Station shops, museum shops and market halls run by public bodies are swept after hours or not at all. Their joint purchasing office is tendering for an autonomous vacuum sweeper. Staff push it round a route once; it then repeats that route alone among customers, picking up litter and dust from hard floors and short carpet. It wears a cartoon face and notices that each site can change, so that people notice it and make way. It parks under a counter, and two people can carry it over a step.

It must take the battery the sites already own: 25.2 V, 23.7 Ah, 215 × 79 × 290 mm, 5 kg, charged off the machine and changed without tools. Site technicians do repairs with ordinary hand tools.

The lowest price that meets the specification wins. We expect €6,500, which leaves about €2,600 for parts and assembly. The maker builds floor-care machines; its metal stockist supplies inch and gauge sizes, and final assembly is by hand.

| Need | Target or limit |
|---|---|
| Volume | 4,000 a year |
| Size, handle folded | 520 wide, 540 long, 750 mm high at most |
| Mass with battery | 40 kg at most |
| Speed | 0.5 m/s |
| Running time, normal mode | 3 h |
| Dust held | 4 litres, about 1 kg |
| Swept width | 300 mm at least |
| Litter height | up to 15 mm |
| Ramps on the route | 1:12 |
| Stop from full speed, level floor, also on power failure | within 100 mm |
| Push on the front that stops it | 30 N at most |
| Grip height when pushed | 750 to 1,100 mm |
| Exhaust air | filter class H13 |

**Design reasoning**

**What floor, ramp and battery demand**

I size for the limit: 40 kg plus 1 kg of dust.

- Ramp: 41 × 9.81 / 12 = 34 N, or 1.2 N m on each of two 140 mm wheels.
- Energy: 25.2 V × 23.7 Ah = 597 Wh. Over 3 h that leaves a mean of 199 W for everything, and 159 W once a pack has worn to 80%. At full speed the blower alone would take 199 W, so normal mode runs it at half speed, for about 199 / 2³ = 25 W. The brush at full load takes 2.8 A × 24 V = 67 W, and the wheels 22 W if they climbed 1:12 all the way. Computer, sensors and lights take 33 W, or 39 W with converters taken as 85% efficient, and the relays about 4 W. That makes 157 W at most.
- Carrying: about 200 N on each of two lift handles.

**Decisions**

1. **Gearless wheels, because people push it.** A geared motor would be smaller, but its friction fights the person teaching the route, and a worm gear could not be pushed at all. I take hub motors rated at 2.5 N m, twice the ramp's need. At 68 rpm they give 0.5 m/s. The drive wheels stand 400 mm apart, which fits the width limit, with two castors behind.

2. **The motors also do the stopping.** Spring-applied brakes are still needed to hold on a ramp, but to stop on the level the motors are enough: relays short the windings when the stop button is pressed or power fails. With 1.2 N m/A and 2.4 ohm, each wheel gives 1.2² / 2.4 = 0.6 N m per rad/s. The pair gives 2 × 0.6 / 0.07² = 245 N per m/s. From 0.5 m/s, 41 kg runs on for 0.5 × 41 / 245 = 84 mm, plus about 5 mm while the relay drops. Such a stop dips the nose, so two rollers 110 mm ahead of the axle wait 10 mm off the floor. Tilting the handle opens the short, so a dead robot can be pushed away.

3. **The brush floats.** Fixed to the chassis, it would dig in or lift at every ramp's edge. The deck hinges near the drive axle and runs on two rollers of its own. The bristles reach 32 mm from an axis 30 mm up, so they bend by 2 mm on a hard floor. A 0.125 N m motor through a 16 to 40 tooth belt gives 0.31 N m at the brush. Carpet drag is still to be measured.

4. **Litter and dust part company.** One suction stream would carry 15 mm litter into a 32 mm hose and fill the bag. Here litter enters through an 18 mm gap, and the brush throws it over into a tray. Dust goes on up the hose. The 180 mm paper bag is drawn out by hand through a 182 mm mouth behind the round front cover. The blower sits after the bag and blows through two H13 cartridges at the back.

5. **The battery leaves upward.** A rear door for a 290 mm pack would cut through the filters' place. The pack stands in the middle and leans back by 13 degrees, so it clears the turret and lifts out under the hinged display. One thumb lock holds it. Four rubber pads and a folded Z-section cradle take a dropped pack.

6. **Steel carries, plastic covers.** A structural moulded tub would need very large tools; a welded tube frame costs labour and straightening. I fold a chassis, two posts and a bridge from 12 gauge S355 (2.66 mm) and screw them together. The lift handles bolt to the bridge and to two turret posts. Only at the inner end does a cover share the load, through a threaded insert in the turret cap; its pull-out is to be tested. The large covers are 3 mm PC-ABS.

7. **A handle that vanishes.** A fixed push handle breaks the 750 mm height limit. On each side, aluminium tubes of 31.75 and 25.4 mm, both stock sizes, telescope by 250 mm. They tilt back by 22 degrees, and a hinged bow folds over the top. With the bow raised one notch, the grip stands about 855 mm high tilted and 955 mm upright. A pedal frees the tilt.

8. **Touch is the last sensor.** A bumper with 90 mm of stroke could absorb the whole stopping distance, but it would use up the length. Lidar and camera slow the robot first. The bumper slides 4 mm on four sprung guides, with a switch beyond each, then lands on rubber. The springs start at 4 × 0.415 N/mm × 8.7 mm = 14 N and reach 21 N after 4 mm.

9. **The face is stuck on.** Moulding it in would tie every site to one face. Glasses, eyes, cheeks, smile and tongue are die-cut PET, 0.3 to 0.5 mm thick, and follow the curved front. The notices are separate too: a PET sign on the bumper and a tag tied to the left lift handle.

10. **One driver board, used three times.** Both wheels and the brush share it, so there is one spare to stock. The wheel leads leave through the hollow axles. Lower harnesses lie on the chassis; the upper ones climb the battery box on tie mounts. The suction hose stretches, because its lower cuff rides on the floating deck.

**How the pieces are made**

- Frame: laser-cut and folded, with clinched nuts. It needs no dedicated tools.
- Covers: injection-moulded. A €60,000 mould spread over 12,000 robots costs €5 each. Thermoforming would save on tools, but every cover would need trimming and glued-on bosses. The mould halves meet at 3 degrees or more beside the piece, so the front shell lies tilted in its mould.
- Wheel hubs: forged 6061. Joint face, magnet seat and bearing seat are turned in one chucking, so they run true to each other.
- Tyres, the bag chamber's seal and the brush housing's apron: compression-moulded rubber.
- Handle tubes: sawn and drilled in a jig.
- Bought: motors, blower, castors, bearings, belt, bag, filters, sensors, display and computer.

**Putting it together and keeping it running**

1. Middle boards, blower, posts with pedal and handle shaft, castors and sensors go on the chassis.
2. The brush deck and wheels, built aside, follow with the lower tubes.
3. Side skirts, computer, lidar and bumper come next. The wheel drivers go in last, so that a straight hex driver reaches the bumper's guide screws.
4. Then cradle, battery box, upper harnesses, hoses, bag chamber, filter housing and rear covers.
5. The top is built aside, screwed on and plugged in, partly through the battery's hatch. The front shell closes the body.
6. Bag, filters, battery, display lid and upper handle finish it; the face goes on last.

In service, the bag, filters and battery come out by hand. The brush pushes aside against a spring and comes out from below. With the front covers off, one M12 nut and two plugs on the driver board free a wheel.

**Check against the brief**

| Target | Verdict |
|---|---|
| Size | Met: about 462 × 474 × 654 mm of 520 × 540 × 750, over the hanging tag, rear pads and stop button |
| Mass | Taken as 35 kg; to be weighed |
| Speed | Met: 0.5 m/s |
| 3 h running | Met by calculation with a new pack: 597 / 157 = 3.8 h. Not shown with one worn to 80%: 0.8 × 597 / 157 = 3.0 h leaves 2 W for the wheel brakes, so what they draw must be saved on blower or brush; pick-up at half blower speed and running time to be tested |
| 4 litres of dust | Met: the bag holds 4.0 litres |
| Swept width | Met: 350 mm of bristles; 15 mm litter enters over about 300 mm |
| 15 mm litter | Passage met: 18 mm under the tray, 17 mm over it; throwing to be tested |
| 1:12 ramp | Torque met: 1.2 of 2.5 N m. Holding missed until each wheel has its brake |
| Stop in 100 mm | 89 mm at the mass limit, by calculation with cold windings; 35 K warmer, they make it 100 mm. How warm a route makes them is to be worked out, and the stop to be tested warm on each floor |
| 30 N push | To be tested: 21 N plus the switch levers when pushed squarely, by calculation; a push on a wing must be worked out before release |
| Grip height | Met: 855 to 955 mm |
| H13 exhaust | Cartridges meet it; seals to be tested |
| Battery without tools | Met |
| Hand-tool repair | Met for the brush, and with covers off for wheels and boards; a bonded tyre is changed with its hub |
| Cost | Not costed: parts and assembly must be added up against €2,600 before release. No gearboxes, a folded frame and the shared driver board serve it; holding brakes will add to it |

Weak spots, all still open:

- Stopped on a 1:12 ramp, the 36 kg robot creeps at 29 / 245 = 0.12 m/s, and with the handle tilted it rolls free. It must be parked on the level. Among customers that will not do: each wheel needs a spring-applied brake that holds well over 1.2 N m and that a hand on the bow can free only while it grips. Price, room, current and a release that follows the folding, telescoping handle are to be worked out.
- At full suction the blower alone takes 7.9 A × 25.2 V = 199 W, the whole budget of a new pack. Normal mode runs it at half speed, with about half the air; if that leaves dust behind, the 3 h are lost again, and the blower or the hood's inlet must change.
- An unbraked hit at full speed carries 4.5 J. It squeezes the four buffers by 3.7 mm, past their planned 3 mm, with about 2.4 kN, so lidar and camera must slow the robot first. The buffers must become longer and softer, with room for the same stroke behind the bumper's wings, which now end 8 mm ahead of the skirts. 540 − 474 = 66 mm of length is still free; the stroke is to be worked out from what a child's leg can bear.
- The litter tray holds only about 0.3 litres and comes out from below. The purchasing office has yet to say how much litter a route yields; if it is more, tray and hood must grow.

The model that follows has neither the wheel brakes nor the softer buffers yet. I hold back its release for both, and until the cost and a push on a wing are worked out.

design.py (build123d, millimetres) builds the pieces and their assembly, and ends with product, the parts list, where each made piece names the folder of its shop programs. Its other words: bodies: what moves as one, the first standing still; joins: how the copies of a body hold; joints: a tree, each at 0 in the pose drawn; stops: copies that meet at the end of a range; couples: gears, screws, belts and cables; rolls: how it runs on the floor; springs: their two ends; cables: drawn only; order: each copy with the way it comes from, and how far; show: about six seconds of the product at work; along: threaded on before the wire is fixed; bends: pressed aside as the other moves; yearly: how many are made in a year; spec: the ratings, loads, sizes and flows of such a product; drives: what moves each axis; tools: tool points with their payload; harnesses: wires and cables with their ends, holds and runs, cut to length. Part 1 of 5:

FILE: design.py
"""Autonomous vacuum sweeper for shops. It faces -y; +x is its left side; the origin is on the floor between the drive wheels."""
import math
from functools import cache

from build123d import *


X, Y, Z = Vector(1, 0, 0), Vector(0, 1, 0), Vector(0, 0, 1)
ADD, CUT, KEEP = Mode.ADD, Mode.SUBTRACT, Mode.INTERSECT
HANDS, SIDES = ("left", "right"), (1, -1)


def sin(degrees):
    return math.sin(math.radians(degrees))


def cos(degrees):
    return math.cos(math.radians(degrees))


def tan(degrees):
    return math.tan(math.radians(degrees))


def both(*places):
    """Each place on the left, then on the right."""
    return [(s * p[0], *p[1:]) for p in places for s in SIDES]


def grid(u, v):
    return both((u, v), (u, -v))


# ---- Stock and walls
WALL, THIN_WALL, SEAM, LAP = 3, 2.5, 0.5, 3
CORNER_R, THIN_CORNER_R, ROOT_R, GROOVE_R = WALL / 2, THIN_WALL / 2, WALL / 4, 0.5  # inside corners of mouldings: between walls, round bosses, in grooves
SHUT_OFF = 3  # the least angle at which the halves of a mould shut on each other
PLATE, PLATE_BEND = 2.66, 3  # 12 gauge steel and its inside radius
SHEET, SHEET_BEND = 1.9, 2  # 14 gauge
THICK, THICK_BEND = 4.76, 5  # 3/16 inch plate
CLEAR = {2: 2.4, 3: 3.4, 4: 4.5, 5: 5.5, 6: 6.6, 10: 11}  # ISO 273 clearance holes
CLINCH = {3: 4.2, 4: 5.4, 5: 6.4}  # holes of self-clinching nuts and standoffs
SHOULDER_SCREWS = {6: (5, 9.5, 10, 4.5, 3), 10: (8, 13, 16, 7, 5)}  # ISO 7379: thread, its length, head, its height, key
PILOT, SMALL_PILOT = 3.1, 2.3  # thread-forming screws 3.9 and 2.9

# ---- Skin. Rows are (z, nose, half width, crown radius, corner radius)
FLARE = 1  # the flanks open by this angle from the nose
SHELL_BOTTOM, SHELL_TOP, DECK_Z, TURRET_Z, CAP_Z = 283, 510, 528, 643, 650
FRONT_ROWS = [(238, 215, 210.5, 750, 84), (283, 210, 211, 750, 88), (328, 201, 211, 750, 92), (373, 188, 210.5, 750, 96),
              (418, 170, 209.5, 750, 100), (463, 146, 208, 750, 104), (508, 116, 206, 750, 108), (553, 80, 203.5, 750, 112)]
SHELL_PULL = Vector(0, -cos(SHUT_OFF), sin(SHUT_OFF))  # the front shell's mould opens this way, at a slant to its level edges
GUIDE_SILL, GUIDE_NOTCH = SHELL_TOP - 3.3, (83, 96)  # floor of the light guides' notches; where they end in the front shell, in x and y
REAR_ROWS = [(238, 230, 171, 600, 72), (553, 232, 171, 650, 58)]
RIM_FRONT, RIM_REAR = (109, 206, 1500, 106), (232, 171, 650, 60)
RIM_STEPS = [(510, 0, 0), (521, 2, 6), (526, 4, 8), (528, 8, 8)]  # z, set in all round, set in further at the nose
RIM_END = 147
SIDE_LIGHT, REAR_LIGHT = (FRONT_ROWS[6][1:], 120, -1), (RIM_REAR, 100, 1)  # the outlines that the light guides follow
BUMPER_PLAN = (226, 228, 900, 85)
BUMPER_STEPS = [(30, 4), (38, 0), (211, 0), (217, 4), (222, 24)]  # z, set in
BUMPER_LEDGE, BUMPER_END, BUMPER_ARCH = 25, -17, -6
BUMPER_FREE, BUMPER_TRAVEL, BUMPER_SWAY = 4, 7, 3.5  # it trips its switches, then squeezes rubber; a push on a wing swings it onto them
BUMPER_SEAM, BUMPER_SEAM_ANGLE = (141, -128), 46
SKIRT_ROWS = [(66, 238, 220, 900, 78), (210, 244, 223, 900, 78), (292, 244, 211, 900, 78)]
HAUNCH_ROWS = [(200, 248, 238, 900, 78), (300, 227, 158, 560, 68)]
SKIRT_SEAM, SKIRT_START, ARCH_R = 172, -9, 76
RAKE, NOTCH_Y = 11, 103  # lean of the handle tubes, and the foot of the wall ahead of them
TUBE_SLOT = [(109, 300), (106, 227, 20), (154, 227, 30), (192, 254, 20), (192, 300)]
GAP_Z, GAP_BACK = 224, 10  # floor and back wall of the lidar's gap
TURRET_FOOT = [(0, -84, 600), (86, -77, 20), (92, -30, 60), (116, 45, 6)]
TURRET_HEAD = [(0, -106, 500), (64, -100, 16), (78, -42, 60), (97, 41, 6)]
TURRET_SEAM = (104, -28)
CONSOLE_FOOT = [(98, -8, 8), (153, 70, 60), (151, 192, 36), (0, 230, 420)]
SCALLOP = [(110, -58, 16), (178, -40, 22), (172, 52, 16), (112, -14, 16)]
TOP_SCREWS, BRIDGE_SCREWS = both((184, 84), (176, 126)), both((125, -72))
PLUG_D, PLUG_DRAFT = 12, 0.6
DOOR, DOOR_SCREW, DOOR_SEAT = (-152, -52, 104, 204), (-140, 150), 226
DOORWAY = (DOOR[0] + 24, DOOR[1] - 12, DOOR[2] + 8, DOOR[3] - 8)
DOOR_HOOK = (DOORWAY[1] - 3, DOORWAY[1] + 3, DOOR[2] + 32, DOOR[3] - 32)
PADS, PAD_W, PAD_H, PAD_LENGTH = both((127, 86)), 48, 26, 26
SLEEVE_D, SLEEVE_LENGTH = 8, 7  # the pads' screws tighten on steel
REAR_SEAM_Z, LAP_SCREWS, WING_SCREWS, WING_SCREW_Y = 481, both((149, 288)), both((184, 350)), 101
SHELL_SCREWS, REAR_SCREWS, REAR_SCREW_Y = both((89, 463), (109, 398)), both((105, 470)), 206

# ---- Display
SLOPE = 29
PANEL = Plane((0, 90, 622), X, (0, sin(SLOPE), cos(SLOPE)))  # the face of the glass; its y runs down the slope
LID = [(100, -16, 8), (148, 46, 60), (146, 116, 34), (0, 152, 420)]
LID_T, GLASS_T, LID_SWING = 9, 2, 169.2  # open, its ribbed border lies on the cap's edge, and the screen stays clear
LID_HINGE, LID_LUG, LID_PIN, LID_PIN_HOLE, GLASS_EDGE = (88, -12, -4.5), 6, 16, 2.97, -7.5
DISPLAY_W, DISPLAY_H, DISPLAY_V, SCREEN = 165, 100, 44, (154, 86)
DISPLAY_SCREWS = both((89, 26), (89, 80))
KEY_V, MODE_KEY_X, KEY_BOARD_W = 113, 44, -12
KEY_BOARD, KEY_BOARD_HOLES = (116, 28), both((24, 0))
BATTERY_HATCH = [(30, 76, 4), (30, 96, 4), (114, 96, 4), (120, 180, 20), (60, 201, 40)]

# ---- Turret and lift handles
STOP_Y, STOP_WELL_D, STOP_Z = -20, 80, 621
CLIPS, CLIP, CLIP_SEAT, CLIP_PEGS = both((65, 36)), (22, 10), CAP_Z - 4, both((6, -1))
CAMERA_DIP = 10.2
CAMERA = Plane((0, -94.65, 592), X, (0, -cos(CAMERA_DIP), -sin(CAMERA_DIP)))  # the turret's face
CAMERA_BACK, CAMERA_SCREWS = -30, [(0, -22.5), (0, 22.5)]
BEZEL, BEZEL_SEAT = (26, 90, 12.9), -1.2
COWL_SCREWS = both((27, 534))
LIFT_ROOT, LIFT_SKEW = (70, -30), 18
LIFT_BEND, LIFT_DROP, LIFT_FOOT, LIFT_R = 122, 14, 133, 52
LIFT_W, STRAP_T, LIFT_T, STRAP_START = 34, 7, 22, 22
STRAP_END = DECK_Z + 0.8  # only the grip seats on the deck
LIFT_BOLTS = (-10, 121)  # along the handle: under the cap, and in the foot
LIFT_SPRUE = 9.5  # beside the foot's bolt

# ---- Dustbin and air path
COVER_Z, COVER_D, COVER_SEAT = 405, 228, 4
DISH_TILT = 28
DISH = Plane((0, -159.5, 439), X, (0, -cos(DISH_TILT), sin(DISH_TILT)))
DISH_D, DISH_DEPTH, KNOB_D, LATCH_TRAVEL = 88, 13, 40, 5
LATCH_SCREWS = [(0, -6), (0, 6)]
LATCH_SPRING_W, LATCH_PEG, LATCH_PEG_H = -DISH_DEPTH - 6.2, (-1, 1, -39, -21), 4  # the spring's axis, and the bolt's peg inside it
BIN_Z, BIN_TILT, BIN_NOSE, BIN_BACK, BIN_HALF = 398, 23, -182, -5, (173, 105)
BIN = Plane((0, -132, BIN_Z), X, (0, -cos(BIN_TILT), sin(BIN_TILT)))  # rim of the bag chamber
MOUTH = Plane(BIN.from_local_coords((0, -11, WALL)), X, BIN.z_dir)  # the middle of the chamber's mouth
SHELL_MOUTH, BIN_MOUTH, BIN_LID_D, GASKET_T, GASKET_GAP = 204, 182, 200, 6.5, 5.2
BAG_D, WELL_D = 180, 190  # the bag lies in line with the mouth, its tail in a well of the chamber's back
WELL = Plane((0, 34, BIN_Z), X, (0, cos(12.5), -sin(12.5)))  # the well's floor follows the battery box
BACK_RIBS, FRONT_RIBS, COVER_PEGS, BARB = (-54, -18, 18), (122, -122), (0, 180), 0.8
HOOK_W, HOOK_DEPTH, BOLT_RIBS = 24, 3.5, both((5, 473))
BIN_LID_SCREWS, BIN_SCREWS = both((54, 430), (50, 350)), both((154, 335), (149, 462))  # the driver passes outside the hoses
HOSE_X, HOSE_Y, HOSE_BORE, HOSE_D, CUFF_D, HOSE_BEND = 132, 62, 32, 36, 41, 45
DUCT_W, DUCT_FACE, PORT_X, PORT_D, PORT_BEAD = 38, BIN_BACK - 31, 58, 32, 5  # the duct brings the bag's port in behind the mouth
BAG_SWITCH, BAG_SWITCH_Y = (52, BIN_Z - 33), DUCT_FACE + 6
DUCT_LAND = (PORT_X - 22, 200, BIN_Z - 47, BIN_Z + 21, 12)  # the well leaves this much of the back to duct and switch
FILTER_X, FILTER_Y, FILTER_Z, FILTER_SPLAY, FILTER_DEPTH = 107, 210, 358, 19, 40.5
FILTERS = [Plane((s * FILTER_X, FILTER_Y, FILTER_Z), (s * cos(FILTER_SPLAY), -sin(FILTER_SPLAY), 0), (s * sin(FILTER_SPLAY), cos(FILTER_SPLAY), 0)) for s in SIDES]
FILTER_FACE, HEPA_D, HEPA_TOP, HEPA_GASKET = -1, 98, -18, (4, 2.8)  # the cartridge passes the lugs; its gasket free and squeezed
CUP_WINDOW, CUP_SPRUE = 48.3, (44, 60)  # in a filter cup's floor: the windows' inner radius, the sprue's radius and angle
BAYONET_STOP, BAYONET_TURN = [(48, 12), (51.3, 12), (51.3, 17), (48, 19)], 90  # a rib of the cover, as (r, angle), meets a lug of the cup at each end of the turn
MAIN_SWITCH_Y = 222
BLOWER, BLOWER_Z, OUTLET = (-98, 50), 109, (-63, 152)
BLOWER_FEET, BLOWER_FOOT_R, BLOWER_ROOF = (0, 115, 275), 63, 208
PLENUM_Y, PLENUM_SCREWS = 146, both((149, 310), (149, 410))
PLENUM = [(-90, 125, 26), (-36, 125, 26), (-36, 258, 10), (92, 258, 30), (149, 332, 56), (149, 414, 55), (38, 414, 55), (38, 304, 16),
          (-38, 304, 16), (-38, 414, 55), (-149, 414, 55), (-149, 332, 56), (-90, 256, 30)]

# ---- Frame
CHASSIS_Z, FRAME_X = 100, 162
CHASSIS_TOP, POST_X = CHASSIS_Z + PLATE, FRAME_X + PLATE
NOSE_Y, TAIL_Y, LEDGE_Z = -170, 216, 215
BRIDGE_TOP = 515.5
BRIDGE_Z = BRIDGE_TOP - PLATE
POST_SCREWS, POST_HEAD_SCREWS = [(32, 87), (62, 87), (92, 87)], both((180, 32))
SKIRT_SCREWS, SKIRT_PROP = [(-18, 186), (181, 227)], (78, 101)
EAR_SET = 2.2  # a skirt's ear is set in, so that the bumper's wing can sway
FRONT_TABS, FLOOR_SCREWS = [(228, 372), (444, 480)], both((149, 240), (149, 268))
GAP_SCREWS = both((118, -152), (149, -24))
BRACKET_SCREWS, TURRET_POST_X = both((30, -33)), 47
LIDAR_Y, LIDAR_Z, LIDAR_SCREWS, SHELF_SCREWS = -140, 181, grid(20, 16), both((96, 163))
GUIDES, GUIDE_LENGTH = both((120, 122), (120, 192)), 30
BAR_Y, BAR_X, BAR_Z, BAR_H, BAR_FRONT, BAR_SIDE = -198, 200, 152, 36, (138, 46, -46, -138), (-120, -55)
BUFFERS, BUFFER = both((137, 122), (137, 192)), (20, 15)
SWITCH_T, SWITCH_LUGS, SWITCH_LEVER = 6.4, {"COM": -8, "NO": 0.8, "NC": 8}, (20, -16.2)  # a finger's tip holds the lever 0.5 in
FINGER = (2, 4.4)  # lower than a switch, so that it passes over the chassis
LOW_SWITCHES, HIGH_SWITCHES, HIGH_SWITCH_Z = both((46, -168)), both((138, -154)), LEDGE_Z - PLATE - SWITCH_T  # one beyond each of the four guides
BUMP_SWITCHES = [(x, y, z) for places, z in ((LOW_SWITCHES, CHASSIS_TOP), (HIGH_SWITCHES, HIGH_SWITCH_Z)) for x, y in places]
CLIFFS = [(0, -158, 0), (200, -132, 90), (-200, -132, -90)]  # x, y, turn: the outer two look down on the tracks of the tyres
CLIFF_PITCH, CLIFF_PORT = 30, (0, 6, 9)
BATTERY_TILT, BATTERY = 13, (215, 79, 290)
BAY = Plane((0, 60.5, 253), X, (0, sin(BATTERY_TILT), cos(BATTERY_TILT)))  # underside of the battery
BAY_WALL, BAY_DRAFT, BAY_RIBS, DOCK_PLUG = 2.2, 0.5, (-70, 70), (40, 14)
BAY_SCREWS, CRADLE_SCREWS, DOCK_SCREWS = grid(62, 18), [(-18, 18), (32, 18)], both((30, 0))
BAY_PADS, BAY_PAD = grid(92, 20), (20, 8)  # a pack that slips by 100 sinks 3.2 into them, with 3 kN
BAY_RIM, BAY_WINDOW = BRIDGE_TOP + 0.5, (114.2, 73.2, 168.6)  # the box's mouth stands in the bridge: half width, front and back
CRADLE_W, CRADLE_WEB = -BAY_PAD[1] - WALL, (-30, 42)  # top of the cradle, under the box's floor, and its flat between the bends
DOCK_TAIL, BAY_SPRUE = CRADLE_W - 11, (0, 21)
THUMB_LOCK, CHAIN = (60, 179), (0, -122)

# ---- Wheels
WHEEL_D, WHEEL_Z, RIM_D, TYRE = 140, 70, 122, (16, 60)  # the tyre's faces, outward from the frame
HUB_SCREWS, HUB_SCREW_R, HUB_JOINT = 6, 57.5, 19
WHEEL_BEARING, WHEEL_BEARINGS, BEARING_SEAT = (12, 32, 10), (12, 46), 31.99  # 6201 in an N7 seat
JOURNAL_R = (WHEEL_BEARING[0] - 0.02) / 2  # f6: the inner rings stand still under their load, and slide on by hand
AXLE_END, AXLE_FLATS, AXLE_BORE, AXLE_BORE_END = -14, 10, 6, 32
AXLE_SLOT, AXLE_KEYWAY, KEYWAY_FLOOR, AXLE_WINDOW, WINDOW_FLOOR = 5, (16, 43), 6.2, (23, AXLE_BORE_END), 1.2
MAGNET_D, MAGNET_END, STATOR_D, STACK, STACK_BORE = 108, 44, 97, 20, 60
TREAD_BLOCKS, FORGED_STOCK = 24, 1
CASTORS, CASTOR_H, CASTOR_D, CASTOR_TRAIL = both((90, 195)), 70, 50, 22
ROLLER_D, ROLLER_AXLE = 36, 10
TIP_ROLLER = (-110, ROLLER_D / 2 + 10)  # clear of a 1:12 ramp; in a hard stop it lands before the bumper does

# ---- Brush deck
BRUSH_Y, BRUSH_Z, BRUSH_LENGTH, BRUSH_END, BRUSH_BORE = 105, 30, 356, 165, 21
BRISTLE_R = BRUSH_Z + 2  # the bristles bend by 2 on a hard floor
BRUSH_BEARING, HOLDER_SEAT = (8, 22, 7), 21.92  # 608, and its seat in plastic
DRIVE_X, IDLER_X = 169, -207  # inner faces of the two bearings
TROUGH = (IDLER_X - SHEET - WALL, DRIVE_X + WALL)
HOOD_X, HOOD_Y, HOOD_RIM, HOOD_TOP, TROUGH_HALF = 154, 24, 10, 66, 37
GAUGE_ROLLER = (165, ROLLER_D / 2)  # the deck runs on these two
AXLE_INSERT = [(7, 9.5), (10, 1.2)]  # diameter and depth of its body and of its head, on which a roller's axle tightens
RIM_BEAD, APRON_GAP, APRON_TOP, APRON_CHANNEL = 1.5, 0.5, 8, 5.2
LITTER_GAP = 18  # clear height from the front to the brush; at full suction 15 L/s come in through it at 2.6 m/s
TRAY_BACK, TRAY_TOP = BRUSH_Y - BRISTLE_R - 1.5, 46
RAMP_TIP = (BRUSH_Y + 17.5, APRON_GAP + 0.8)
DECK_PIVOT, DECK_SWING = (-5, 42), 5
YOKE_Z, YOKE_SCREWS, FLOAT_RODS = 76, [(38, 52), (62, 52)], both((76, -52))
HOLDER_PITCH, TRAY_X, TRAY_BARB, DECK_STOP = 40, HOOD_X - WALL - 0.35, (50, TRAY_TOP - 4.5), (0, FLOAT_RODS[0][1])
BELT_PITCH, MOTOR_TEETH, BRUSH_TEETH, BELT_SPAN, BELT_ANGLE = 3, 16, 40, 107.4, 55  # HTD 3M, 300 long
MOTOR_Y, MOTOR_Z = BRUSH_Y + BELT_SPAN * cos(BELT_ANGLE), BRUSH_Z + BELT_SPAN * sin(BELT_ANGLE)
MOTOR_SCREWS, GUARD_SCREWS, PULLEY_X = [(16, 0), (-16, 0)], [(99, 86), (172, 62)], 176.5
BELT_TAKE_UP, SET_SCREW_Z, PULLEY_FLAT = 2.5, 3.5, (3.5, 8.6, 13.4)  # the flat: from the axis, and its ends

# ---- Steering handle
TUBE_X, OUTER_TUBE, INNER_TUBE, TUBE_WALL = 190, 31.75, 25.4, 1.6
SHAFT_Y, SHAFT_Z, SHAFT_D = 117.5, 185, 15.875
HANDLE = Plane((0, SHAFT_Y, SHAFT_Z), X, (0, sin(RAKE), cos(RAKE)))
OUTER_ENDS, INNER_ENDS, COLLAR_ENDS, HINGE_AT = (-20, 333), (18, 352), (243, 354), 380
HANDLE_TILT, HANDLE_STROKE, SLIDE_PIN = 22, 250, 8
ROCKER_AT, ROCKER_PIN, ROCKER_SPRING, ROCKER_X, ROCKER_RIDE, ROCKER_SWING = 298, 314, 286, 13.5, 10, 12
PIN_HOLE, CATCH_HOLE = 5.8, 5.6  # for the rocker's pin, in the outer and the inner tube
TRUNNION = (14.2, 19.2)  # floor of the hole, and tip
BOW_D, BOW_FOLD, KNUCKLE_D, KNUCKLE_HALF, KNUCKLE_PIN = 29, 71, 48, 17, 38  # the pin stays above the collar's lip
BOW = [(TUBE_X, 25), (TUBE_X, 58, 40), (106, 154, 45)]
LOCK_HEX, LOCK_TRAVEL = 19.05, 5.5
BOW_WALL, CORE_D, CORE_PIN, EYE_SOCKET = 2.8, 15.875, 27, (19, 43)
BOW_CORE, BOW_SADDLES = [(TUBE_X, EYE_SOCKET[0]), *BOW[1:]], (-78, -26, 26, 78)
BUSH_FLANGE, SPACER_TUBE, SPACER_LENGTH = 2.4, (22.225, 3), 6.3
LEVER_X = POST_X + BUSH_FLANGE
SECTOR_R, TILT_STOP_R, TOOTH_W, TOOTH_H = 55, 40, 8, 4
TILT_SLOT, TILT_SLOT_SHORT = 10.5, 0.35  # its width, and the degrees off each end: at either stop a notch stands over the tooth
SECTOR_CAM = 17  # from the shaft to the edge that presses the handle switch
LEVER_PIVOT = (72, SHAFT_Z - SECTOR_R + TOOTH_H / 2)  # in line with the tooth, so that its load cannot push it out
PEDAL_SWING, PEDAL_STOP_R, PEDAL_STOP_ANGLE = 7, 77, -15
PEDAL_FRONT = 152  # trodden down, it clears the lifted deck
PEDAL = [(-LEVER_X - THICK, PEDAL_FRONT, 4), (-223, PEDAL_FRONT, 8), (-224, 194, 24), (-LEVER_X - THICK, 240, 7)]
PEDAL_Z, PEDAL_H, PEDAL_SCREWS = 58, 18, [(168, 68), (198, 68)]
TOE_ROOM, TOE_WALL_X, TOE_WALL_Z = [(142, 30), (142, 78), (166, 104, 8), (212, 104, 8), (226, 82), (250, 82), (250, 30)], -180, 84
SPRING_TAB_Z, LEVER_TAB_Z, PEDAL_SPRING_X, PEDAL_SPRING_Y = 79, 101, 183, 116
HANDLE_SWITCH = (89, 227)
RELEASE, RELEASE_D, RELEASE_BODY = Vector(TUBE_X, 94, 211), 16, 22  # the upright handle presses this switch; tilted, it frees the wheels

# ---- Electronics. A board is (length, width), its holes stand BOARD_EDGE from the edges
BOARD_T, BOARD_EDGE, BOARD_CORNER, BOARD_Z, BATTERY_VOLTS = 1.6, 4.5, 2, CHASSIS_Z + 10, 25.2
POWER_BOARD, POWER_AT = (132, 100), (42, 41)
CONTROL_BOARD, CONTROL_AT = (130, 80), (0, -66)
DRIVER_BOARD, DRIVERS_AT = (70, 50), [(116, -66, 90), (-116, -66, 90), (50, 120, 0)]
GUIDE_W, LIGHT_BAND, LIGHT_TAB, LIGHT_EAR = 8, (8.3, 14.1), (56, 9), (10, 5)  # a light board's band lies behind its guide; a tab's width, and its reach behind its holes
LIGHT_TABS, LIGHT_EARS = [(162, -54, 50), (0, 208, 180)], [[(183, -12, 83)], [(141, 181, 120), (-141, 181, -120)]]  # of the left and of the rear board
LIGHT_HOLES, SIDE_LIGHT_ENDS, REAR_LIGHT_END = both((22, 0)), (114, 95), 183
COMPUTER, COMPUTER_AT, COMPUTER_SCREWS = (104, 60, 125), (25, 181), grid(40, 12)
BACKUP_AT, BACKUP_SCREWS = (-129, 174), [(0, 16), (0, -16)]
USB_C, XH_2, PH_3 = (9, 3.4), (7.5, 5.9), (8, 4.7)  # mouths of these sockets
COMPUTER_PORTS = {"camera": (-43, 104, USB_C), "display": (-5, 104, USB_C), "lidar": (27, 104, USB_C), "data": (22, 56, PH_3), "power": (38, 56, XH_2)}  # x, height
BACKUP_PORT, LIDAR_PORT, CAMERA_PORT, DISPLAY_PORT = (-6, 12), (0, 27, 16), (-12.5, -6, -18), (16, DISPLAY_V + 2, -13.5)
LIGHT_Z = BRIDGE_TOP - 4
WHEEL_LEAD_HOLES = both((124, -16))

# ---- The boards' sockets as (series, (x, y, turn), nets from pin 1 on)
LINK = "+5V +5V GND GND VSENSE FAN_PWM KEY3 KEY2 KEY1 STOP_OK BAG LIGHT RUN FAN_FG RX TX VMOT_OK SAFE"
COMMANDS = "+5V GND {0}SPEED {0}EN {0}DIR {0}BRAKE {0}TACHO SAFE {0}ENC_A {0}ENC_B"
SOCKETS = {
    "Power board": {
        "J1": ("XT60-M", (-46, 38, 0), "GND BAT"), "J2": ("XT60-F", (-57, 7, 90), "GND VFAN"), "J6": ("PH", (-57, -8, 90), "GND FAN_PWM FAN_FG"),
        "J3": ("VH", (-32, -25, 0), "VDRV GND"), "J4": ("VH", (-32, -38, 0), "VDRV GND"), "J5": ("VH", (-32, -12, 0), "VDRV GND"),
        "J7": ("PHD", (-10, -42, 0), LINK), "J8": ("PHD", (20, -42, 0), "VRUN STOP_B VRUN SAFE BAG GND GND KEY1 KEY2 KEY3 VLED LIGHT_K VLED LIGHT_K"),
        "J9": ("XH", (40, 42, 0), "+12V GND"), "J10": ("PH", (24, 42, 0), "GND TX RX"), "J11": ("XH", (2, 42, 0), "MAIN_A MAIN_B VLED LIGHT_K")},
    "Control board": {
        "J1": ("PHD", (16, 30, 0), LINK), "J2": ("PH", (56, -6, 90), COMMANDS.format("L_")), "J3": ("PH", (-56, -6, 90), COMMANDS.format("R_")),
        "J4": ("PH", (42, 28, 0), COMMANDS.format("B_").rsplit(" ", 2)[0]),
        "J5": ("PH", (0, -33, 0), "+5V GND CLIFF_C"), "J6": ("PH", (44, -33, 0), "+5V GND CLIFF_L"), "J7": ("PH", (-44, -33, 0), "+5V GND CLIFF_R"),
        "J8": ("PH", (24, -33, 0), "BUMP_L GND"), "J9": ("PH", (-24, -33, 0), "BUMP_R GND"), "J10": ("XH", (-44, 33, 0), "HANDLE GND")},
    "Driver board": {"J1": ("VH", (-28, 11, -90), "VDRV GND"), "J2": ("VH", (28, 9, 90), "U W V"), "J3": ("PH", (29, -7.5, 90), "+5V GND H1 H2 H3 ENC_A ENC_B"),
                     "J4": ("PH", (-29, -5.5, 90), COMMANDS.format("")), "J5": ("XH", (14, 20.6, 0), "SHORT_V U U SHORT_W")},
    **{f"Light board {where}": {"J1": ("GH", at, "VLED LIGHT_K")} for where, at in (("left", (-158.2, -50.8, 130)), ("right", (158.2, -50.8, -130)), ("rear", (0, 203, 0)))},
    "Key board": {"J1": ("GH", (-52, -10.4, 0), "GND KEY1 KEY2 KEY3")},
}

# ---- Turned pieces as half sections (r, z)
FOOT_PROFILE = [(0, -20), (13.2, -20), (14.2, -19), (14.2, 15), (13.2, 16), (0, 16)]
LOCK_PIN_PROFILE = [(0, -17), (3, -17), (3.5, -16.5), (3.5, -8.5), (4.4, -8.5), (4.4, 2), (11.2, 2), (11.2, 14), (5.5, 14), (5.5, 21), (5, 21.5), (0, 21.5)]
AXLE_PROFILE = [(0, AXLE_END), (4.8, AXLE_END), (JOURNAL_R, AXLE_END + 1.2), (JOURNAL_R, 22), (7.5, 22), (8, 22.5), (8, 45.5), (7.5, 46),
                (JOURNAL_R, 46), (JOURNAL_R, 55.5), (5.5, 56), (0, 56)]
CASTOR_POST_PROFILE = [(0, 0), (11.5, 0), (12, 0.5), (12, 29.5), (11.5, 30), (0, 30)]
SPINDLES = {"drive": (27, 7), "idler": (11, 20)}  # length of the journal, and of collar and dog
SPINDLE_DOG, SPINDLE_FLATS, SPINDLE_GROOVE = 11, 8, (7.1, 7.9)
SPRING_NECK, NECK_END = 12.3, -4  # the idler's neck grips the spring's end coil, so that it stays when the brush is out

WHEEL_SPACER_PROFILE = [(0, 0), (8.5, 0), (9, 0.5), (9, 11.5), (8.5, 12), (0, 12)]

# ---- Coil springs as (outside, wire, active coils, free length, fitted length)
SPRINGS = {"Bumper spring": (9, 0.7, 10, 36, GUIDE_LENGTH - PLATE), "Float spring": (12, 1, 7, 27, CHASSIS_Z - YOKE_Z - PLATE),
           "Pedal spring": (11, 1.1, 6, 27, LEVER_TAB_Z - SPRING_TAB_Z - PLATE), "Brush spring": (14, 0.9, 3, 20, 12),
           "Lock spring": (11, 0.9, 5, 23, 16), "Rocker spring": (6, 0.6, 4, 11, 8), "Latch spring": (6, 0.6, 12, 29, 24)}

# ---- The shop's cut-outs, as (x, z) on the front
FACE_CROWN, CARD_T, FILM_T = 900, 0.5, 0.3
GLASSES = Plane((0, -144.3, 466), X, (0, -cos(31), sin(31)))
LENS = [(24, 58, 3), (130, 44, 3), (118, -56, 3), (30, -52, 3)]
EYES, CHEEKS, TONGUE, SMILE_Z = both((76, 472)), both((148, 412)), (84, 388), 346
SIGN_X, SIGN_Z = (-150, 180), (58, 202)
TAG_D, TAG_DROP, TAG_LOOP = 120, 52, [(108.5, 18, 6), (134, 18, 5), (141, -52, 16), (99, -52, 8)]
TAG = Plane((190, -45.4, 539.3), (sin(27), cos(27), 0), (cos(27) * cos(16), -sin(27) * cos(16), sin(16)))  # at its hole


# ================================================================ Features

def level(z):
    """Sketch plane (x, y), facing up."""
    return Plane.XY.offset(z)


def flank(x):
    """Sketch plane (y, z), facing left."""
    return Plane.YZ.offset(x)


def facade(y):
    """Sketch plane (x, z), facing forward."""
    return Plane.XZ.offset(-y)


def frame(at, way):
    return Plane(Vector(at), z_dir=Vector(way))


def point(plane, *local):
    return plane.from_local_coords(local)


def rect(u0, u1, v0, v1, r=0):
    return [(u0, v0, r), (u1, v0, r), (u1, v1, r), (u0, v1, r)]


def oblong(at, width, height, r=0):
    return rect(at[0] - width / 2, at[0] + width / 2, at[1] - height / 2, at[1] + height / 2, r)


def whole(half):
    """An outline from its left half."""
    return half + [(-c[0], *c[1:]) for c in half[::-1] if c[0]]


def polar(r, angle, about=(0, 0)):
    return about[0] + r * cos(angle), about[1] + r * sin(angle)


def hexagon(flats, turn=0):
    return [polar(flats / 2 / cos(30), turn + 60 * k) for k in range(6)]


def outline(corners, inset=0, closed=True):
    """Lines and tangent arcs through corners (u, v, radius), set in by inset."""
    points, count = [Vector(c[0], c[1]) for c in corners], len(corners)
    hand = math.copysign(1, sum(points[k - 1].cross(points[k]).Z for k in range(count)))
    turns = []
    for k, p in enumerate(points):
        if not closed and k in (0, count - 1):
            turns.append([p])
            continue
        a, b = (p - points[k - 1]).normalized(), (points[(k + 1) % count] - p).normalized()
        p += Z.cross(a + b) * (hand * inset / (1 + a.dot(b)))
        r = corners[k][2] if len(corners[k]) > 2 else 0
        if r:
            r = max(r - inset * math.copysign(1, hand * a.cross(b).Z), 0.3)
            half = a.get_angle(b) / 2
            turns.append([p - a * r * tan(half), p + (b - a).normalized() * (r / cos(half) - r), p + b * r * tan(half)])
        else:
            turns.append([p])
    edges = []
    for k, turn in enumerate(turns):
        onward = turns[(k + 1) % count][0]
        if len(turn) > 1:
            edges.append(Edge.make_three_point_arc(*turn))
        if (closed or k < count - 1) and (onward - turn[-1]).length > 1e-6:
            edges.append(Edge.make_line(turn[-1], onward))
    return Wire(edges)


def prism(plane, corners, depth, draft=0, inset=0, edge=0):
    """An outline extruded by depth. It narrows by draft, and its far edge is rounded by edge."""
    near = plane * outline(corners, inset)
    if draft:
        solid = Solid.make_loft([near, plane.offset(depth) * outline(corners, inset + abs(depth) * tan(draft))], ruled=True)
    else:
        solid = Solid.extrude(Face(near), plane.z_dir * depth)
    if edge:
        solid = solid.fillet(edge, solid.faces().sort_by(Axis(plane.origin, plane.z_dir * depth))[-1].edges())
    return solid


def pad(plane, corners, depth, draft=0, mode=ADD, inset=0, edge=0):
    add(prism(plane, corners, depth, draft, inset, edge), mode=mode)


def pocket(plane, corners, depth, draft=0, inset=0, edge=0):
    pad(plane, corners, depth, draft, CUT, inset, edge)


def tub(plane, corners, depth, wall, draft=1.5, edge=4):
    """A moulded tray, open at the plane."""
    pad(plane, corners, depth, draft, edge=edge)
    pocket(plane, corners, depth - math.copysign(wall, depth), draft, wall, max(edge - wall, 0.5))


def block(xs, ys, zs, mode=ADD):
    pad(level(zs[0]), rect(*xs, *ys), zs[1] - zs[0], mode=mode)


def cone(at, way, d, length, draft=0):
    if draft:
        return Solid.make_cone(d / 2, d / 2 - length * tan(draft), length, frame(at, way))
    return Solid.make_cylinder(d / 2, length, frame(at, way))


def boss(at, way, d, length, draft=0, mode=ADD):
    add(cone(at, way, d, length, draft), mode=mode)


def bore(at, way, d, length, draft=0):
    boss(at, way, d, length, draft, CUT)


def holes(plane, places, d, depth, draft=0):
    way = plane.z_dir * math.copysign(1, depth)
    add([cone(point(plane, u, v, 0), way, d, abs(depth), draft) for u, v in places], mode=CUT)


def turned(profile, plane=Plane.XY, mode=ADD, arc=(0, 360)):
    """A half section (r, z, radius) revolved about the plane's normal."""
    section = plane * (Rot(0, 0, arc[0]) * (Plane.XZ * Face(outline(profile))))
    revolve(section, Axis(plane.origin, plane.z_dir), arc[1] - arc[0], mode=mode)


def ring(inner, outer, z0, z1, plane=Plane.XY, mode=ADD):
    turned(rect(inner / 2, outer / 2, z0, z1), plane, mode)


def trim(at, way):
    """Cuts off all that lies beyond a plane."""
    pocket(frame(at, way), oblong((0, 0), 2000, 2000), 1000)


def creases(body, where=lambda p: True, way=-1):
    """The sharp inside corners of a body, or with way = 1 its outside ones, whose middles lie where the test holds."""
    sides = {}
    for face in body.faces():
        for edge in face.edges().filter_by(lambda e: where(e @ 0.5)):
            sides.setdefault(edge, []).append(face.normal_at(edge @ 0.5))
    return [edge for edge, normals in sides.items() if way * normals[0].cross(normals[-1]).dot(edge % 0.5) > sin(30)]


def flange(a, b, out, up, leg=0, t=SHEET, angle=90):
    """A bend on the sheet's edge from a to b (on its inside face), from out toward up, and a plain leg after it."""
    a, b, r = Vector(a), Vector(b), {SHEET: SHEET_BEND, PLATE: PLATE_BEND, THICK: THICK_BEND}[t]
    centre = a + up * r
    edge = Face(Wire.make_polygon([a, b, b - up * t, a - up * t]))
    axis = Axis(centre, out.cross(up))
    revolve(edge, axis, angle)
    if leg:
        extrude(edge.rotate(axis, angle), leg, out * cos(angle) + up * sin(angle))


def plan(z, nose, half, crown, corner, tail, way=-1):
    """A level outline with a crowned nose toward way * y, round corners and flanks that run on to y = tail."""
    reach = crown - corner
    angle = math.degrees(math.asin(((half + (crown - nose) * tan(FLARE)) * cos(FLARE) - corner) / reach)) - FLARE
    cx, cy = reach * sin(angle), nose - crown + reach * cos(angle)
    arc = [(cx + corner * sin(a), way * (cy + corner * cos(a)), z) for a in (angle, (angle + 90 - FLARE) / 2, 90 - FLARE)]
    left = [*arc, (half - way * tail * tan(FLARE), tail, z)]
    right = [(-x, y, z) for x, y, z in left]
    return Wire([Edge.make_three_point_arc(right[0], (0, way * nose, z), left[0]), Edge.make_three_point_arc(*left[:3]),
                 Edge.make_line(*left[2:]), Edge.make_line(left[3], right[3]), Edge.make_line(right[3], right[2]),
                 Edge.make_three_point_arc(*right[2::-1])])


def lofted(rows, inset, tail, way, ruled=True):
    """A body through rows; with inset, the room behind a wall of that thickness."""
    wires = []
    for k, (z, nose, half, crown, corner) in enumerate(rows):
        a, b = rows[max(k - 1, 0)], rows[min(k + 1, len(rows) - 1)]
        ahead, aside = (inset * math.hypot(1, (b[i] - a[i]) / (b[0] - a[0])) for i in (1, 2))
        wires.append(plan(z, nose - ahead, half - aside, crown - inset, corner - inset, tail, way))
    return Solid.make_loft(wires, ruled)


def screw_boss(tip, way, length, inside, d=8, hole=PILOT, core=None):
    """A cored boss from its tip to the curved wall that closes the body inside."""
    add(cone(tip, way, d, length, -1) & inside)
    bore(tip, way, hole, 8)
    add(cone(Vector(tip) + way * 8, way, hole, length, 0.6) & core, mode=CUT)


# ================================================================ Outer bodies

NOTCH = Plane((0, NOTCH_Y, SHELL_BOTTOM), X, (0, cos(RAKE), -sin(RAKE)))  # the wall ahead of the handle tubes


@cache
def front_body(inset=0):
    return lofted(FRONT_ROWS, inset, 200 + inset, -1, ruled=False)


@cache
def rear_body(inset=0):
    return lofted(REAR_ROWS, inset, 60 - inset, 1)


def on_face(x, z, inset=0):
    """The point of the front shell at x and z, and its normal."""
    return min(front_body(inset).find_intersection_points(Axis((x, -400, z), Y)), key=lambda hit: hit[0].Y)


def bumper_plan(z, inset, tail, ahead=0):
    nose, half, crown, corner = BUMPER_PLAN
    return plan(z, nose - inset - ahead, half - inset, crown - inset, corner - inset, tail)


@cache
def bumper_body(inset=0):
    lean = [(1, 1.6), (-0.2, 1), (0.3, 1), (0.85, 0.5), (1, 0)]  # how the wall's thickness lies at each step: down, in
    return Solid.make_loft([bumper_plan(z - down * inset, step + inward * inset, 40 + inset) for (z, step), (down, inward) in zip(BUMPER_STEPS, lean)], True)


def bumper_opening():
    return Solid.extrude(Face(bumper_plan(180, BUMPER_LEDGE, 60)), Z * 120)


def bumper_wedge(gap):
    """What lies between the bumper's two seams."""
    x, y = BUMPER_SEAM
    apex = (0, y + x / tan(BUMPER_SEAM_ANGLE))
    return prism(level(-50), whole([apex, polar(600, BUMPER_SEAM_ANGLE - 90, apex)]), 400, inset=gap)


@cache
def skirt_body(inset=0, draft=1):
    low, *rows = SKIRT_ROWS
    with BuildPart() as haunches:
        pad(Plane(point(NOTCH, 0, 100, -inset), X, HANDLE.z_dir), whole([(100, 100 * tan(draft)), (300, -100 * tan(draft)), (300, 300)]), 200)
        block((-300, 300), (0, 300), (201, 299), KEEP)
        add(lofted(HAUNCH_ROWS, inset, -80, 1), mode=CUT)
    with BuildPart() as skirt:
        add(lofted([(low[0] - 2 * inset, *low[1:]), *rows], inset, -60 - inset, 1))
        add(haunches.part, mode=CUT)
    return skirt.part


def rim_body(size, inset, tail, way):
    nose, half, crown, corner = size
    lean = [(1, 0.85), (0.3, 0.95), (0.75, 0.7), (1, 0.25)]  # down, in
    wires = []
    for (z, step, ahead), (down, inward) in zip(RIM_STEPS, lean):
        step += inward * inset
        wires.append(plan(z - down * inset, nose - step - ahead * (way < 0), half - step, crown - step, corner - step, tail + way * step, way))
    return Solid.make_loft(wires, True)


@cache
def top_body(inset=0):
    """Rim, deck, console and turret."""
    foot, seat = level(DECK_Z - 6), PANEL.offset(-LID_T - inset)
    brow = [(LID[0][0] - 3, LID[0][1] - 4, LID[0][2]), *LID[1:]]
    with BuildPart() as top:
        add(rim_body(RIM_FRONT, inset, RIM_END, -1))
        add(rim_body(RIM_REAR, inset, 100, 1))
        for s in SIDES:  # room for the knuckles under the lift handles
            pocket(level(DECK_Z - inset), [(s * x, y, r) for x, y, r in SCALLOP], -5, 62, -inset / 4)
        add(Solid.make_loft([foot * outline(whole(CONSOLE_FOOT), 1.15 * inset), seat * outline(whole(brow), 1.15 * inset)], True))
        add(Solid.make_loft([foot * outline(whole(TURRET_FOOT), inset), level(TURRET_Z + inset / 6) * outline(whole(TURRET_HEAD), inset)], True))
    return top.part


def lift_plane(s):
    """Upright plane of a lift handle: its x runs outward along the handle, its y is the height."""
    along = Vector(s * cos(LIFT_SKEW), sin(LIFT_SKEW))
    return Plane((s * LIFT_ROOT[0], LIFT_ROOT[1], 0), along, along.cross(Z))


def lift_bolts(k):
    return [tuple(point(lift_plane(s), LIFT_BOLTS[k], 0, 0))[:2] for s in SIDES]


def grip_section(inset=0):
    """Across a lift handle's underside; v is the height below its top."""
    return whole([(LIFT_W / 2 - inset, -STRAP_T), (LIFT_W / 2 - 2.5 - 0.8 * inset, inset - LIFT_T, 7 - inset)])


def lift_notch(s):
    lift = lift_plane(s)
    mouth = Plane(point(lift, -6, CAP_Z + 0.2, 0), Z.cross(lift.x_dir), lift.x_dir)
    return prism(mouth, grip_section(-0.5), 40)


# ================================================================ Base covers

def bumper_skin():
    add(bumper_body())
    add(bumper_body(WALL), mode=CUT)
    add(bumper_opening(), mode=CUT)


def make_bumper_front():
    wall, room = bumper_body(WALL / 2), bumper_body(WALL + 0.2)
    with BuildPart() as bumper:
        bumper_skin()
        add(bumper_wedge(SEAM), mode=KEEP)
        fillet(creases(bumper.part, lambda p: p.Z > BAR_Z), CORNER_R)
        for x in BAR_FRONT:
            screw_boss((x, BAR_Y, BAR_Z), -Y, 40, wall, core=room)
        for x, z in GUIDES:  # seats of the springs, with M5 inserts
            screw_boss((x, NOSE_Y - GUIDE_LENGTH, z), -Y, 40, wall, 11, 6, room)
        for x, z in BUFFERS:  # they land on the rubber buffers
            tip = (x, NOSE_Y - PLATE - BUFFER[1] - BUMPER_FREE, z)
            add(cone(tip, -Y, 16, 40, -1) & wall)
            add(cone(tip, -Y, 11.6, 40, 1) & room, mode=CUT)
        fillet(creases(bumper.part), ROOT_R)
        for x, y, z in BUMP_SWITCHES:  # fingers that press the switches
            add(prism(facade(y + SWITCH_LEVER[1]), oblong((x + math.copysign(SWITCH_LEVER[0], x), z + SWITCH_T / 2), *FINGER), 50, -0.7) & wall)
    return bumper.part


def make_bumper_left():
    with BuildPart() as bumper:
        bumper_skin()
        add(bumper_wedge(-SEAM), mode=CUT)
        block((0, 300), (-300, BUMPER_END), (0, 300), KEEP)
        fillet(creases(bumper.part, lambda p: p.Z > BAR_Z), CORNER_R)
        arch = flank(BUMPER_PLAN[1] - 2.5).shift_origin((BUMPER_PLAN[1] - 2.5, BUMPER_ARCH, WHEEL_Z))
        turned([(ARCH_R - 1, 0), (ARCH_R + 9, 0), (ARCH_R + 6, 3), (ARCH_R - 1, 3)], arch, arc=(100, 200))  # bead round the arch
        holes(flank(200), [(BUMPER_ARCH, WHEEL_Z)], 2 * ARCH_R, 40)
        for y in BAR_SIDE:
            screw_boss((BAR_X, y, BAR_Z), X, 40, bumper_body(WALL / 2), core=bumper_body(WALL + 0.2))
    return bumper.part


def mirrored(part):
    with BuildPart() as other:
        add(part)
        mirror(about=Plane.YZ, mode=Mode.REPLACE)
    return other.part


def make_bumper_right():
    return mirrored(make_bumper_left())


def skirt_skin():
    add(skirt_body())
    trim((0, 0, SHELL_BOTTOM - SEAM), Z)
    add(skirt_body(WALL), mode=CUT)


def skirt_share(gap=0):
    """The part of the skirt that is its rear panel."""
    return prism(level(0), whole([(100, 80), (SKIRT_SEAM - 1, 184), (SKIRT_SEAM + 1, 300)]), 340, inset=gap)


@cache
def make_skirt_left():
    with BuildPart() as skirt:
        skirt_skin()
        add(skirt_share(-SEAM), mode=CUT)
        y, z = SKIRT_SCREWS[0]
        add(prism(flank(150), rect(y - 9, SKIRT_START + WALL, z - 14, z + 14), 100, -0.6) & skirt_body(2) - skirt_body(WALL + EAR_SET))
        add(prism(flank(150), rect(y - 9, SKIRT_START, z - 20, z + 20), 100, -0.6) - skirt_body(EAR_SET), mode=CUT)
        ear = [(SKIRT_START, z + 14), (y - 8, z + 10, 4), (y - 8, z - 10, 4), (SKIRT_START, z - 14)]  # under the bumper's wing
        pad(flank(150), [(SKIRT_START, 0), (300, 0), (300, 300), (GAP_BACK - 4, 300), (GAP_BACK - 4, GAP_Z), (SKIRT_START, GAP_Z - 10), *ear], 100, mode=KEEP)
        pocket(flank(160), TUBE_SLOT, 80)
        fillet(creases(skirt.part, lambda p: p.Y > GAP_BACK and p.Z > GAP_Z + 10), CORNER_R)
        holes(flank(200), [(0, WHEEL_Z)], 2 * ARCH_R, 40)
        for y, z in [*SKIRT_SCREWS, SKIRT_PROP]:  # two take M5 inserts; the lowest takes a kick to the post
            sunk = EAR_SET * (y < SKIRT_START)
            add(cone((POST_X, y, z), X, 10.5, 70, -0.6) & skirt_body(WALL / 2 + sunk))
            bore((POST_X, y, z), X, 6, 9)
            add(cone((POST_X + 9, y, z), X, 6, 50, 0.6) & skirt_body(WALL + 0.2 + sunk), mode=CUT)
        fillet(creases(skirt.part, lambda p: p.Y > GAP_BACK and min(math.dist((p.Y, p.Z), at) for at in [*SKIRT_SCREWS, SKIRT_PROP]) < 8), ROOT_R)
    return skirt.part


def toe_room(wall=0):
    return prism(flank(TOE_WALL_X + wall), TOE_ROOM, -60, -SHUT_OFF, 1.2 - wall)


def make_skirt_right():
    with BuildPart() as skirt:
        add(mirrored(make_skirt_left()))
        add(toe_room(THIN_WALL).split(level(TOE_WALL_Z)) & skirt_body(WALL / 2))
        add(toe_room(), mode=CUT)
        fillet(creases(skirt.part, lambda p: p.Y > TOE_ROOM[0][0] and TOE_WALL_Z + 1 < p.Z < DOOR[2] + 10), THIN_CORNER_R)
        block((TOE_WALL_X, -SKIRT_SEAM + 2), (200, 260), (50, TOE_WALL_Z - 2), CUT)
    return skirt.part


def door_well(below=0, wider=0):
    """The rectangular recess of the service door's screw."""
    return prism(facade(DOOR_SEAT + below), oblong(DOOR_SCREW, 9, 14, 1.5), -12, -2, -wider)


def make_rear_skirt():
    with BuildPart() as skirt:
        skirt_skin()
        add(skirt_share(), mode=KEEP)
        edge, reach = SHELL_BOTTOM - SEAM, LAP_SCREWS[0][0] + 8  # a tongue behind the rear shell, with two screws
        add(prism(level(edge), rect(-reach, reach, 165, 260), -THIN_WALL) & skirt_body(WALL / 2) - rear_body(WALL + 2.8))
        add(prism(level(edge), rect(-reach, reach, 165, 260), 8) & rear_body(WALL + 0.3) - rear_body(WALL + 2.8))
        for x, z in LAP_SCREWS:
            add(cone((x, PLENUM_Y, z), Y, 12.6, 60, -0.6) & rear_body(WALL + 0.3))
        holes(facade(PLENUM_Y + THIN_WALL), LAP_SCREWS, 8.2, -60, -0.6)
        holes(facade(PLENUM_Y), LAP_SCREWS, CLEAR[4], -3)
        add(prism(facade(260), rect(*DOOR, 6), 50, inset=-WALL) & skirt_body(2) - skirt_body(2 * WALL))  # rebate of the service door
        notch = oblong((DOOR[0], DOOR_SCREW[1]), 12, 14, 3)  # for a fingernail, beside the screw
        add(prism(facade(260), notch, 50, inset=-2) & skirt_body(1) - skirt_body(2 * THIN_WALL))
        add(prism(facade(260), notch, 50) - skirt_body(THIN_WALL), mode=CUT)
        add(prism(facade(260), rect(*DOOR, 6), 50) - skirt_body(WALL + 0.2), mode=CUT)
        pocket(facade(260), rect(*DOORWAY, 4), 50)
        screw = Vector(DOOR_SCREW[0], DOOR_SEAT - 2, DOOR_SCREW[1])
        add(door_well(-4.5, 5) & skirt_body(WALL + 1))
        boss(screw, -Y, 8, 12, 1)
        add(door_well(-2, 2.5), mode=CUT)
        bore(screw, -Y, PILOT, 12, 0.6)
        for at in PADS:
            seat = facade(TAIL_Y + PLATE)
            add(prism(seat, oblong(at, PAD_W, PAD_H, 5), -30, -2, -WALL) & skirt_body(WALL / 2))
            pocket(seat.offset(-WALL), oblong(at, PAD_W, PAD_H, 5), -30, -2, -0.2)
        holes(facade(TAIL_Y), PADS, SLEEVE_D + 0.2, -10)
        block((-200, PEDAL[0][0] + 3), (200, 260), (50, 82), CUT)
    return skirt.part


def on_skirt(x, z, inset):
    return max((hit for hit, _ in skirt_body(inset).find_intersection_points(Axis((x, 0, z), Y))), key=lambda hit: hit.Y)


def door_hook(outer, inner):
    """The hook's side view between two depths under the skin."""
    low, high = DOOR_HOOK[2:]
    return [(on_skirt(DOORWAY[1], z, inset).Y, z) for z, inset in ((low, outer), (high, outer), (high, inner), (low, inner))]

def make_service_door():
    screw = Vector(DOOR_SCREW[0], DOOR_SEAT, DOOR_SCREW[1])
    with BuildPart() as door:
        pad(facade(260), rect(*DOOR, 6), 50, inset=0.8)
        add(skirt_body(), mode=KEEP)
        add(skirt_body(WALL), mode=CUT)
        for z in (DOOR[2] + 16, DOOR[3] - 16):  # nail notches, and the slot between them
            pocket(facade(260), oblong((DOOR[1], z), 16, 22, 1), 50)
        pocket(facade(260), rect(DOOR[1] - 4, DOOR[1], DOOR[2] + 16, DOOR[3] - 16), 50)
        heel, tip, _, high = DOOR_HOOK  # it hooks behind the doorway
        for outer, length in ((WALL / 2, 2.3), (2 * WALL + 0.3, tip - heel)):
            add(prism(flank(heel), door_hook(outer, 2 * WALL + 2.4), length) & prism(facade(on_skirt(tip, high, 0).Y), rect(*DOOR_HOOK), 12, 1))
        add(door_well(-2, 2.2) & skirt_body(WALL / 2))
        add(door_well(), mode=CUT)
        bore(screw, -Y, CLEAR[4], 3)
    return door.part


def make_rest_pad():
    with BuildPart() as rest:
        pad(Plane.XY, oblong((0, 0), PAD_W, PAD_H, 5), PAD_LENGTH, 3, edge=3)
        holes(Plane.XY, both((15, 0)), 10, 20, 2)
        bore((0, 0, SLEEVE_LENGTH - WALL + 0.6), Z, PLUG_D - 0.6, 22, -1)  # the sleeve's flange squeezes this floor
        bore((0, 0, 0), Z, SLEEVE_D - 0.2, SLEEVE_LENGTH)
    return rest.part


def make_lidar_deck():
    rim, ahead = BUMPER_LEDGE + BUMPER_SWAY, BUMPER_TRAVEL + 1 - BUMPER_SWAY

    def tray(inset, top):
        edge = rim + inset
        return Solid.make_loft([bumper_plan(z, edge + lean, GAP_BACK - 3 - inset - lean, ahead) for z, lean in ((LEDGE_Z, 0), (top, 0.8))], True)

    collar = level(GAP_Z).shift_origin((0, LIDAR_Y, GAP_Z))
    with BuildPart() as deck:
        add(tray(0, GAP_Z + 1.5))
        add(Solid.make_loft([bumper_plan(z, rim + edge, 30, ahead) for z, edge in ((GAP_Z, 5), (GAP_Z + 2, 3))], True), mode=CUT)
        turned([(0, 0), (47, 0), (42, 9, 4), (0, 9)], collar)
        add(tray(THIN_WALL, GAP_Z - THIN_WALL), mode=CUT)
        fillet(creases(deck.part, lambda p: p.Z < GAP_Z - 1), THIN_CORNER_R)
        turned([(0, -3), (45.5, -3), (40.3, 6.5), (31, 6.5), (31, 10), (0, 10)], collar, CUT)
        fillet(creases(deck.part, lambda p: abs(p.Y - LIDAR_Y) < 1), THIN_CORNER_R)
        for x, y in GAP_SCREWS:
            boss((x, y, LEDGE_Z), Z, 13, 7, -3)
        fillet(creases(deck.part, lambda p: p.Z < GAP_Z - 1), ROOT_R)
        holes(level(LEDGE_Z + THIN_WALL), GAP_SCREWS, 8.6, 10, -3)
        holes(level(LEDGE_Z), GAP_SCREWS, CLEAR[4], 3)
    return deck.part


# ================================================================ White shells

def shell_screw_y(x, z):
    """Where the front shell's screw boss meets the bag chamber's."""
    return round(on_face(x, z)[0].Y) + 16


def shell_lap(gap=0):
    """Where the two shells overlap."""
    return prism(NOTCH.offset(-WALL), oblong((0, 0), 600, 600), -LAP - gap)


def shell_round(z, d, inset):
    """Seen from ahead it is round where it lies that far under the skin; its wall runs along the mould's pull."""
    high, low = (on_face(0, z + s * d / 2, inset)[0] for s in SIDES)
    oval = Face(Wire.make_ellipse((high - low).length / 2, d / 2, Plane((high + low) / 2, high - low, X.cross(high - low))))
    return Solid.extrude(Pos(SHELL_PULL * 50) * oval, SHELL_PULL * -80)


def gate_land():
    """Under the middle of the front shell's lower edge, square in the mould: the gate is cut off flush with it."""
    return Plane(on_face(0, SHELL_BOTTOM, WALL / 2)[0] - Z * 0.25, X, X.cross(-SHELL_PULL))


def make_front_shell():
    with BuildPart() as shell:
        add(front_body())
        add(front_body(WALL), mode=CUT)
        add(shell_round(COVER_Z, COVER_D + 2 + 2 * WALL, 0) & front_body(2) - front_body(COVER_SEAT + WALL))
        add(shell_round(COVER_Z, COVER_D + 2, 0) - front_body(COVER_SEAT), mode=CUT)
        block((-300, 300), (-300, 190), (SHELL_BOTTOM, SHELL_TOP - SEAM), KEEP)
        trim(NOTCH.origin - NOTCH.z_dir * (WALL + 0.3), NOTCH.z_dir)
        add(shell_lap(0.3) - front_body(1.6), mode=CUT)  # tongues in the rear shell's grooves
        add(shell_round(BIN_Z, SHELL_MOUTH, COVER_SEAT + WALL), mode=CUT)
        for s in SIDES:  # notches of the light guides
            block((s * GUIDE_NOTCH[0], s * 220), (-130, GUIDE_NOTCH[1]), (GUIDE_SILL, SHELL_TOP), CUT)
        for x, z in SHELL_SCREWS:
            foot = Vector(x, shell_screw_y(x, z), z)
            add(cone(foot, -Y, 12, 22, -SHUT_OFF - 0.6) & front_body(COVER_SEAT + WALL / 2))
            bore(foot - Y * THIN_WALL, -Y, 8, 20, -SHUT_OFF - 0.6)
            bore(foot, -Y, CLEAR[4], 3)
        pad(gate_land(), oblong((0, 0), 14, 2.6), 1)
    return shell.part


def make_rear_shell():
    with BuildPart() as shell:
        pad(NOTCH, oblong((0, 0), 600, 600), -WALL)
        add(front_body(), mode=KEEP)
        add(rear_body())
        add(rear_body(WALL), mode=CUT)
        trim(NOTCH.origin - NOTCH.z_dir * WALL, -NOTCH.z_dir)
        for outer, inner in ((0, 1.4), (WALL + 0.2, WALL + 2)):
            add(shell_lap() & front_body(outer) - front_body(inner))
        block((-300, 300), (0, 300), (SHELL_BOTTOM, SHELL_TOP - SEAM), KEEP)
        fillet(creases(shell.part, lambda p: abs(p.X) < TUBE_X), CORNER_R)  # roots of the wings
        fillet(creases(shell.part, lambda p: abs(p.X) < TUBE_X and SHELL_BOTTOM + 1 < p.Z < REAR_SEAM_Z, 1), CORNER_R + WALL)
        fillet(creases(shell.part), GROOVE_R)
        for x, z in WING_SCREWS:
            wing, room = (prism(NOTCH.offset(-inset), oblong((0, 0), 600, 600), -40) for inset in (WALL / 2, WALL - 0.5))
            screw_boss((x, WING_SCREW_Y, z), Y, 20, wing, core=room)
        add(prism(level(REAR_SEAM_Z), rect(-200, 200, 165, 260), 1) - rear_body(SEAM), mode=CUT)  # seam
        block((-200, 200), (185, 300), (GUIDE_SILL, SHELL_TOP), CUT)  # notch of the light guides
        with BuildSketch(facade(260)):
            with Locations(*both((FILTER_X, FILTER_Z))):
                Ellipse(52, 56)
        extrude(amount=90, mode=CUT)
        dish = frame((0, MAIN_SWITCH_Y, FILTER_Z), Y)
        add(cone(point(dish, 0, 0, -THIN_WALL), Y, 30, 14, -28) & rear_body(WALL / 2))
        turned([(0, -3), (10.1, -3), (10.1, 0), (13.5, 0), (20, 12), (0, 12)], dish, CUT)  # 20.2 hole of a round rocker switch
        for x, z in REAR_SCREWS:
            add(cone((x, REAR_SCREW_Y, z), Y, PLUG_D + 4.4, 30, -1) & rear_body(WALL / 2))
        fillet(creases(shell.part, lambda p: p.Y > REAR_SCREW_Y and p.Z < REAR_SEAM_Z - 1), ROOT_R)
        holes(facade(REAR_SCREW_Y + THIN_WALL), REAR_SCREWS, PLUG_D - 27 * tan(PLUG_DRAFT), -30, -PLUG_DRAFT)
        holes(facade(REAR_SCREW_Y), REAR_SCREWS, CLEAR[4], -3)
    return shell.part


def bin_y(z, ahead=0):
    """The bag chamber's sloping rim, or a plane ahead of it."""
    return BIN.origin.Y + (z - BIN_Z) * tan(BIN_TILT) - ahead / cos(BIN_TILT)


def bin_lid_screw_y(z):
    return round(bin_y(z)) - 20


def hook_profile():
    """The cover's foot hooks behind the shell's mouth, and the cover swings shut about it."""
    sill = BIN_Z - SHELL_MOUTH / 2
    y = on_face(0, sill, COVER_SEAT + WALL)[0].Y + 0.4
    return [(y - 6, sill + 1), (y, sill + 1), (y, sill - HOOK_DEPTH), (y + 1.6, sill - HOOK_DEPTH), (y + 3, sill + 1), (y + 3, sill + 3.6), (y - 6, sill + 3.9)]


def make_dustbin_cover():
    r, floor = DISH_D / 2, -DISH_DEPTH
    seat = [tuple(point(DISH, 0, -46, w))[1:] for w in (LATCH_SPRING_W + 3.2, LATCH_SPRING_W - 3.3)]
    with BuildPart() as cover:
        boss((0, -230, COVER_Z), Y, COVER_D, 170)
        add(front_body(WALL), mode=CUT)
        turned([(0, floor - WALL), (r - 11, floor - WALL, 11), (r + 8, 4), (0, 4)], DISH)
        add(front_body(), mode=KEEP)
        fillet(creases(cover.part), CORNER_R)
        pad(flank(-5), [*seat, (seat[0][0] - 13.5, seat[1][1] - 0.2), (seat[0][0] - 12.5, seat[0][1] + 0.2)], 10)  # seat of the latch spring
        turned([(0, floor), (r - 12, floor, 8), (r + 4, 4), (0, 4)], DISH, CUT)
        slot = point(DISH, 0, -LATCH_TRAVEL / 2, floor - WALL / 2)
        pocket(facade(slot.Y + 12), oblong((0, slot.Z), 8.6, (20.2 + LATCH_TRAVEL) * cos(DISH_TILT) + WALL * sin(DISH_TILT), 1), 24)
        for x, z in BIN_LID_SCREWS:
            screw_boss((x, bin_lid_screw_y(z), z), -Y, 50, front_body(WALL / 2), core=front_body(WALL + 0.2))
        fillet(creases(cover.part, lambda p: abs(p.X) > r), ROOT_R)
        pad(flank(-HOOK_W / 2), hook_profile(), HOOK_W)
        for angle in COVER_PEGS:  # they centre it in the shell's mouth
            x, z = polar(SHELL_MOUTH / 2 - 1.9, angle, (0, BIN_Z))
            add(cone(on_face(x, z)[0] + Y * 9, -Y, 3.2, 11, -1) & front_body(WALL / 2))
    return cover.part
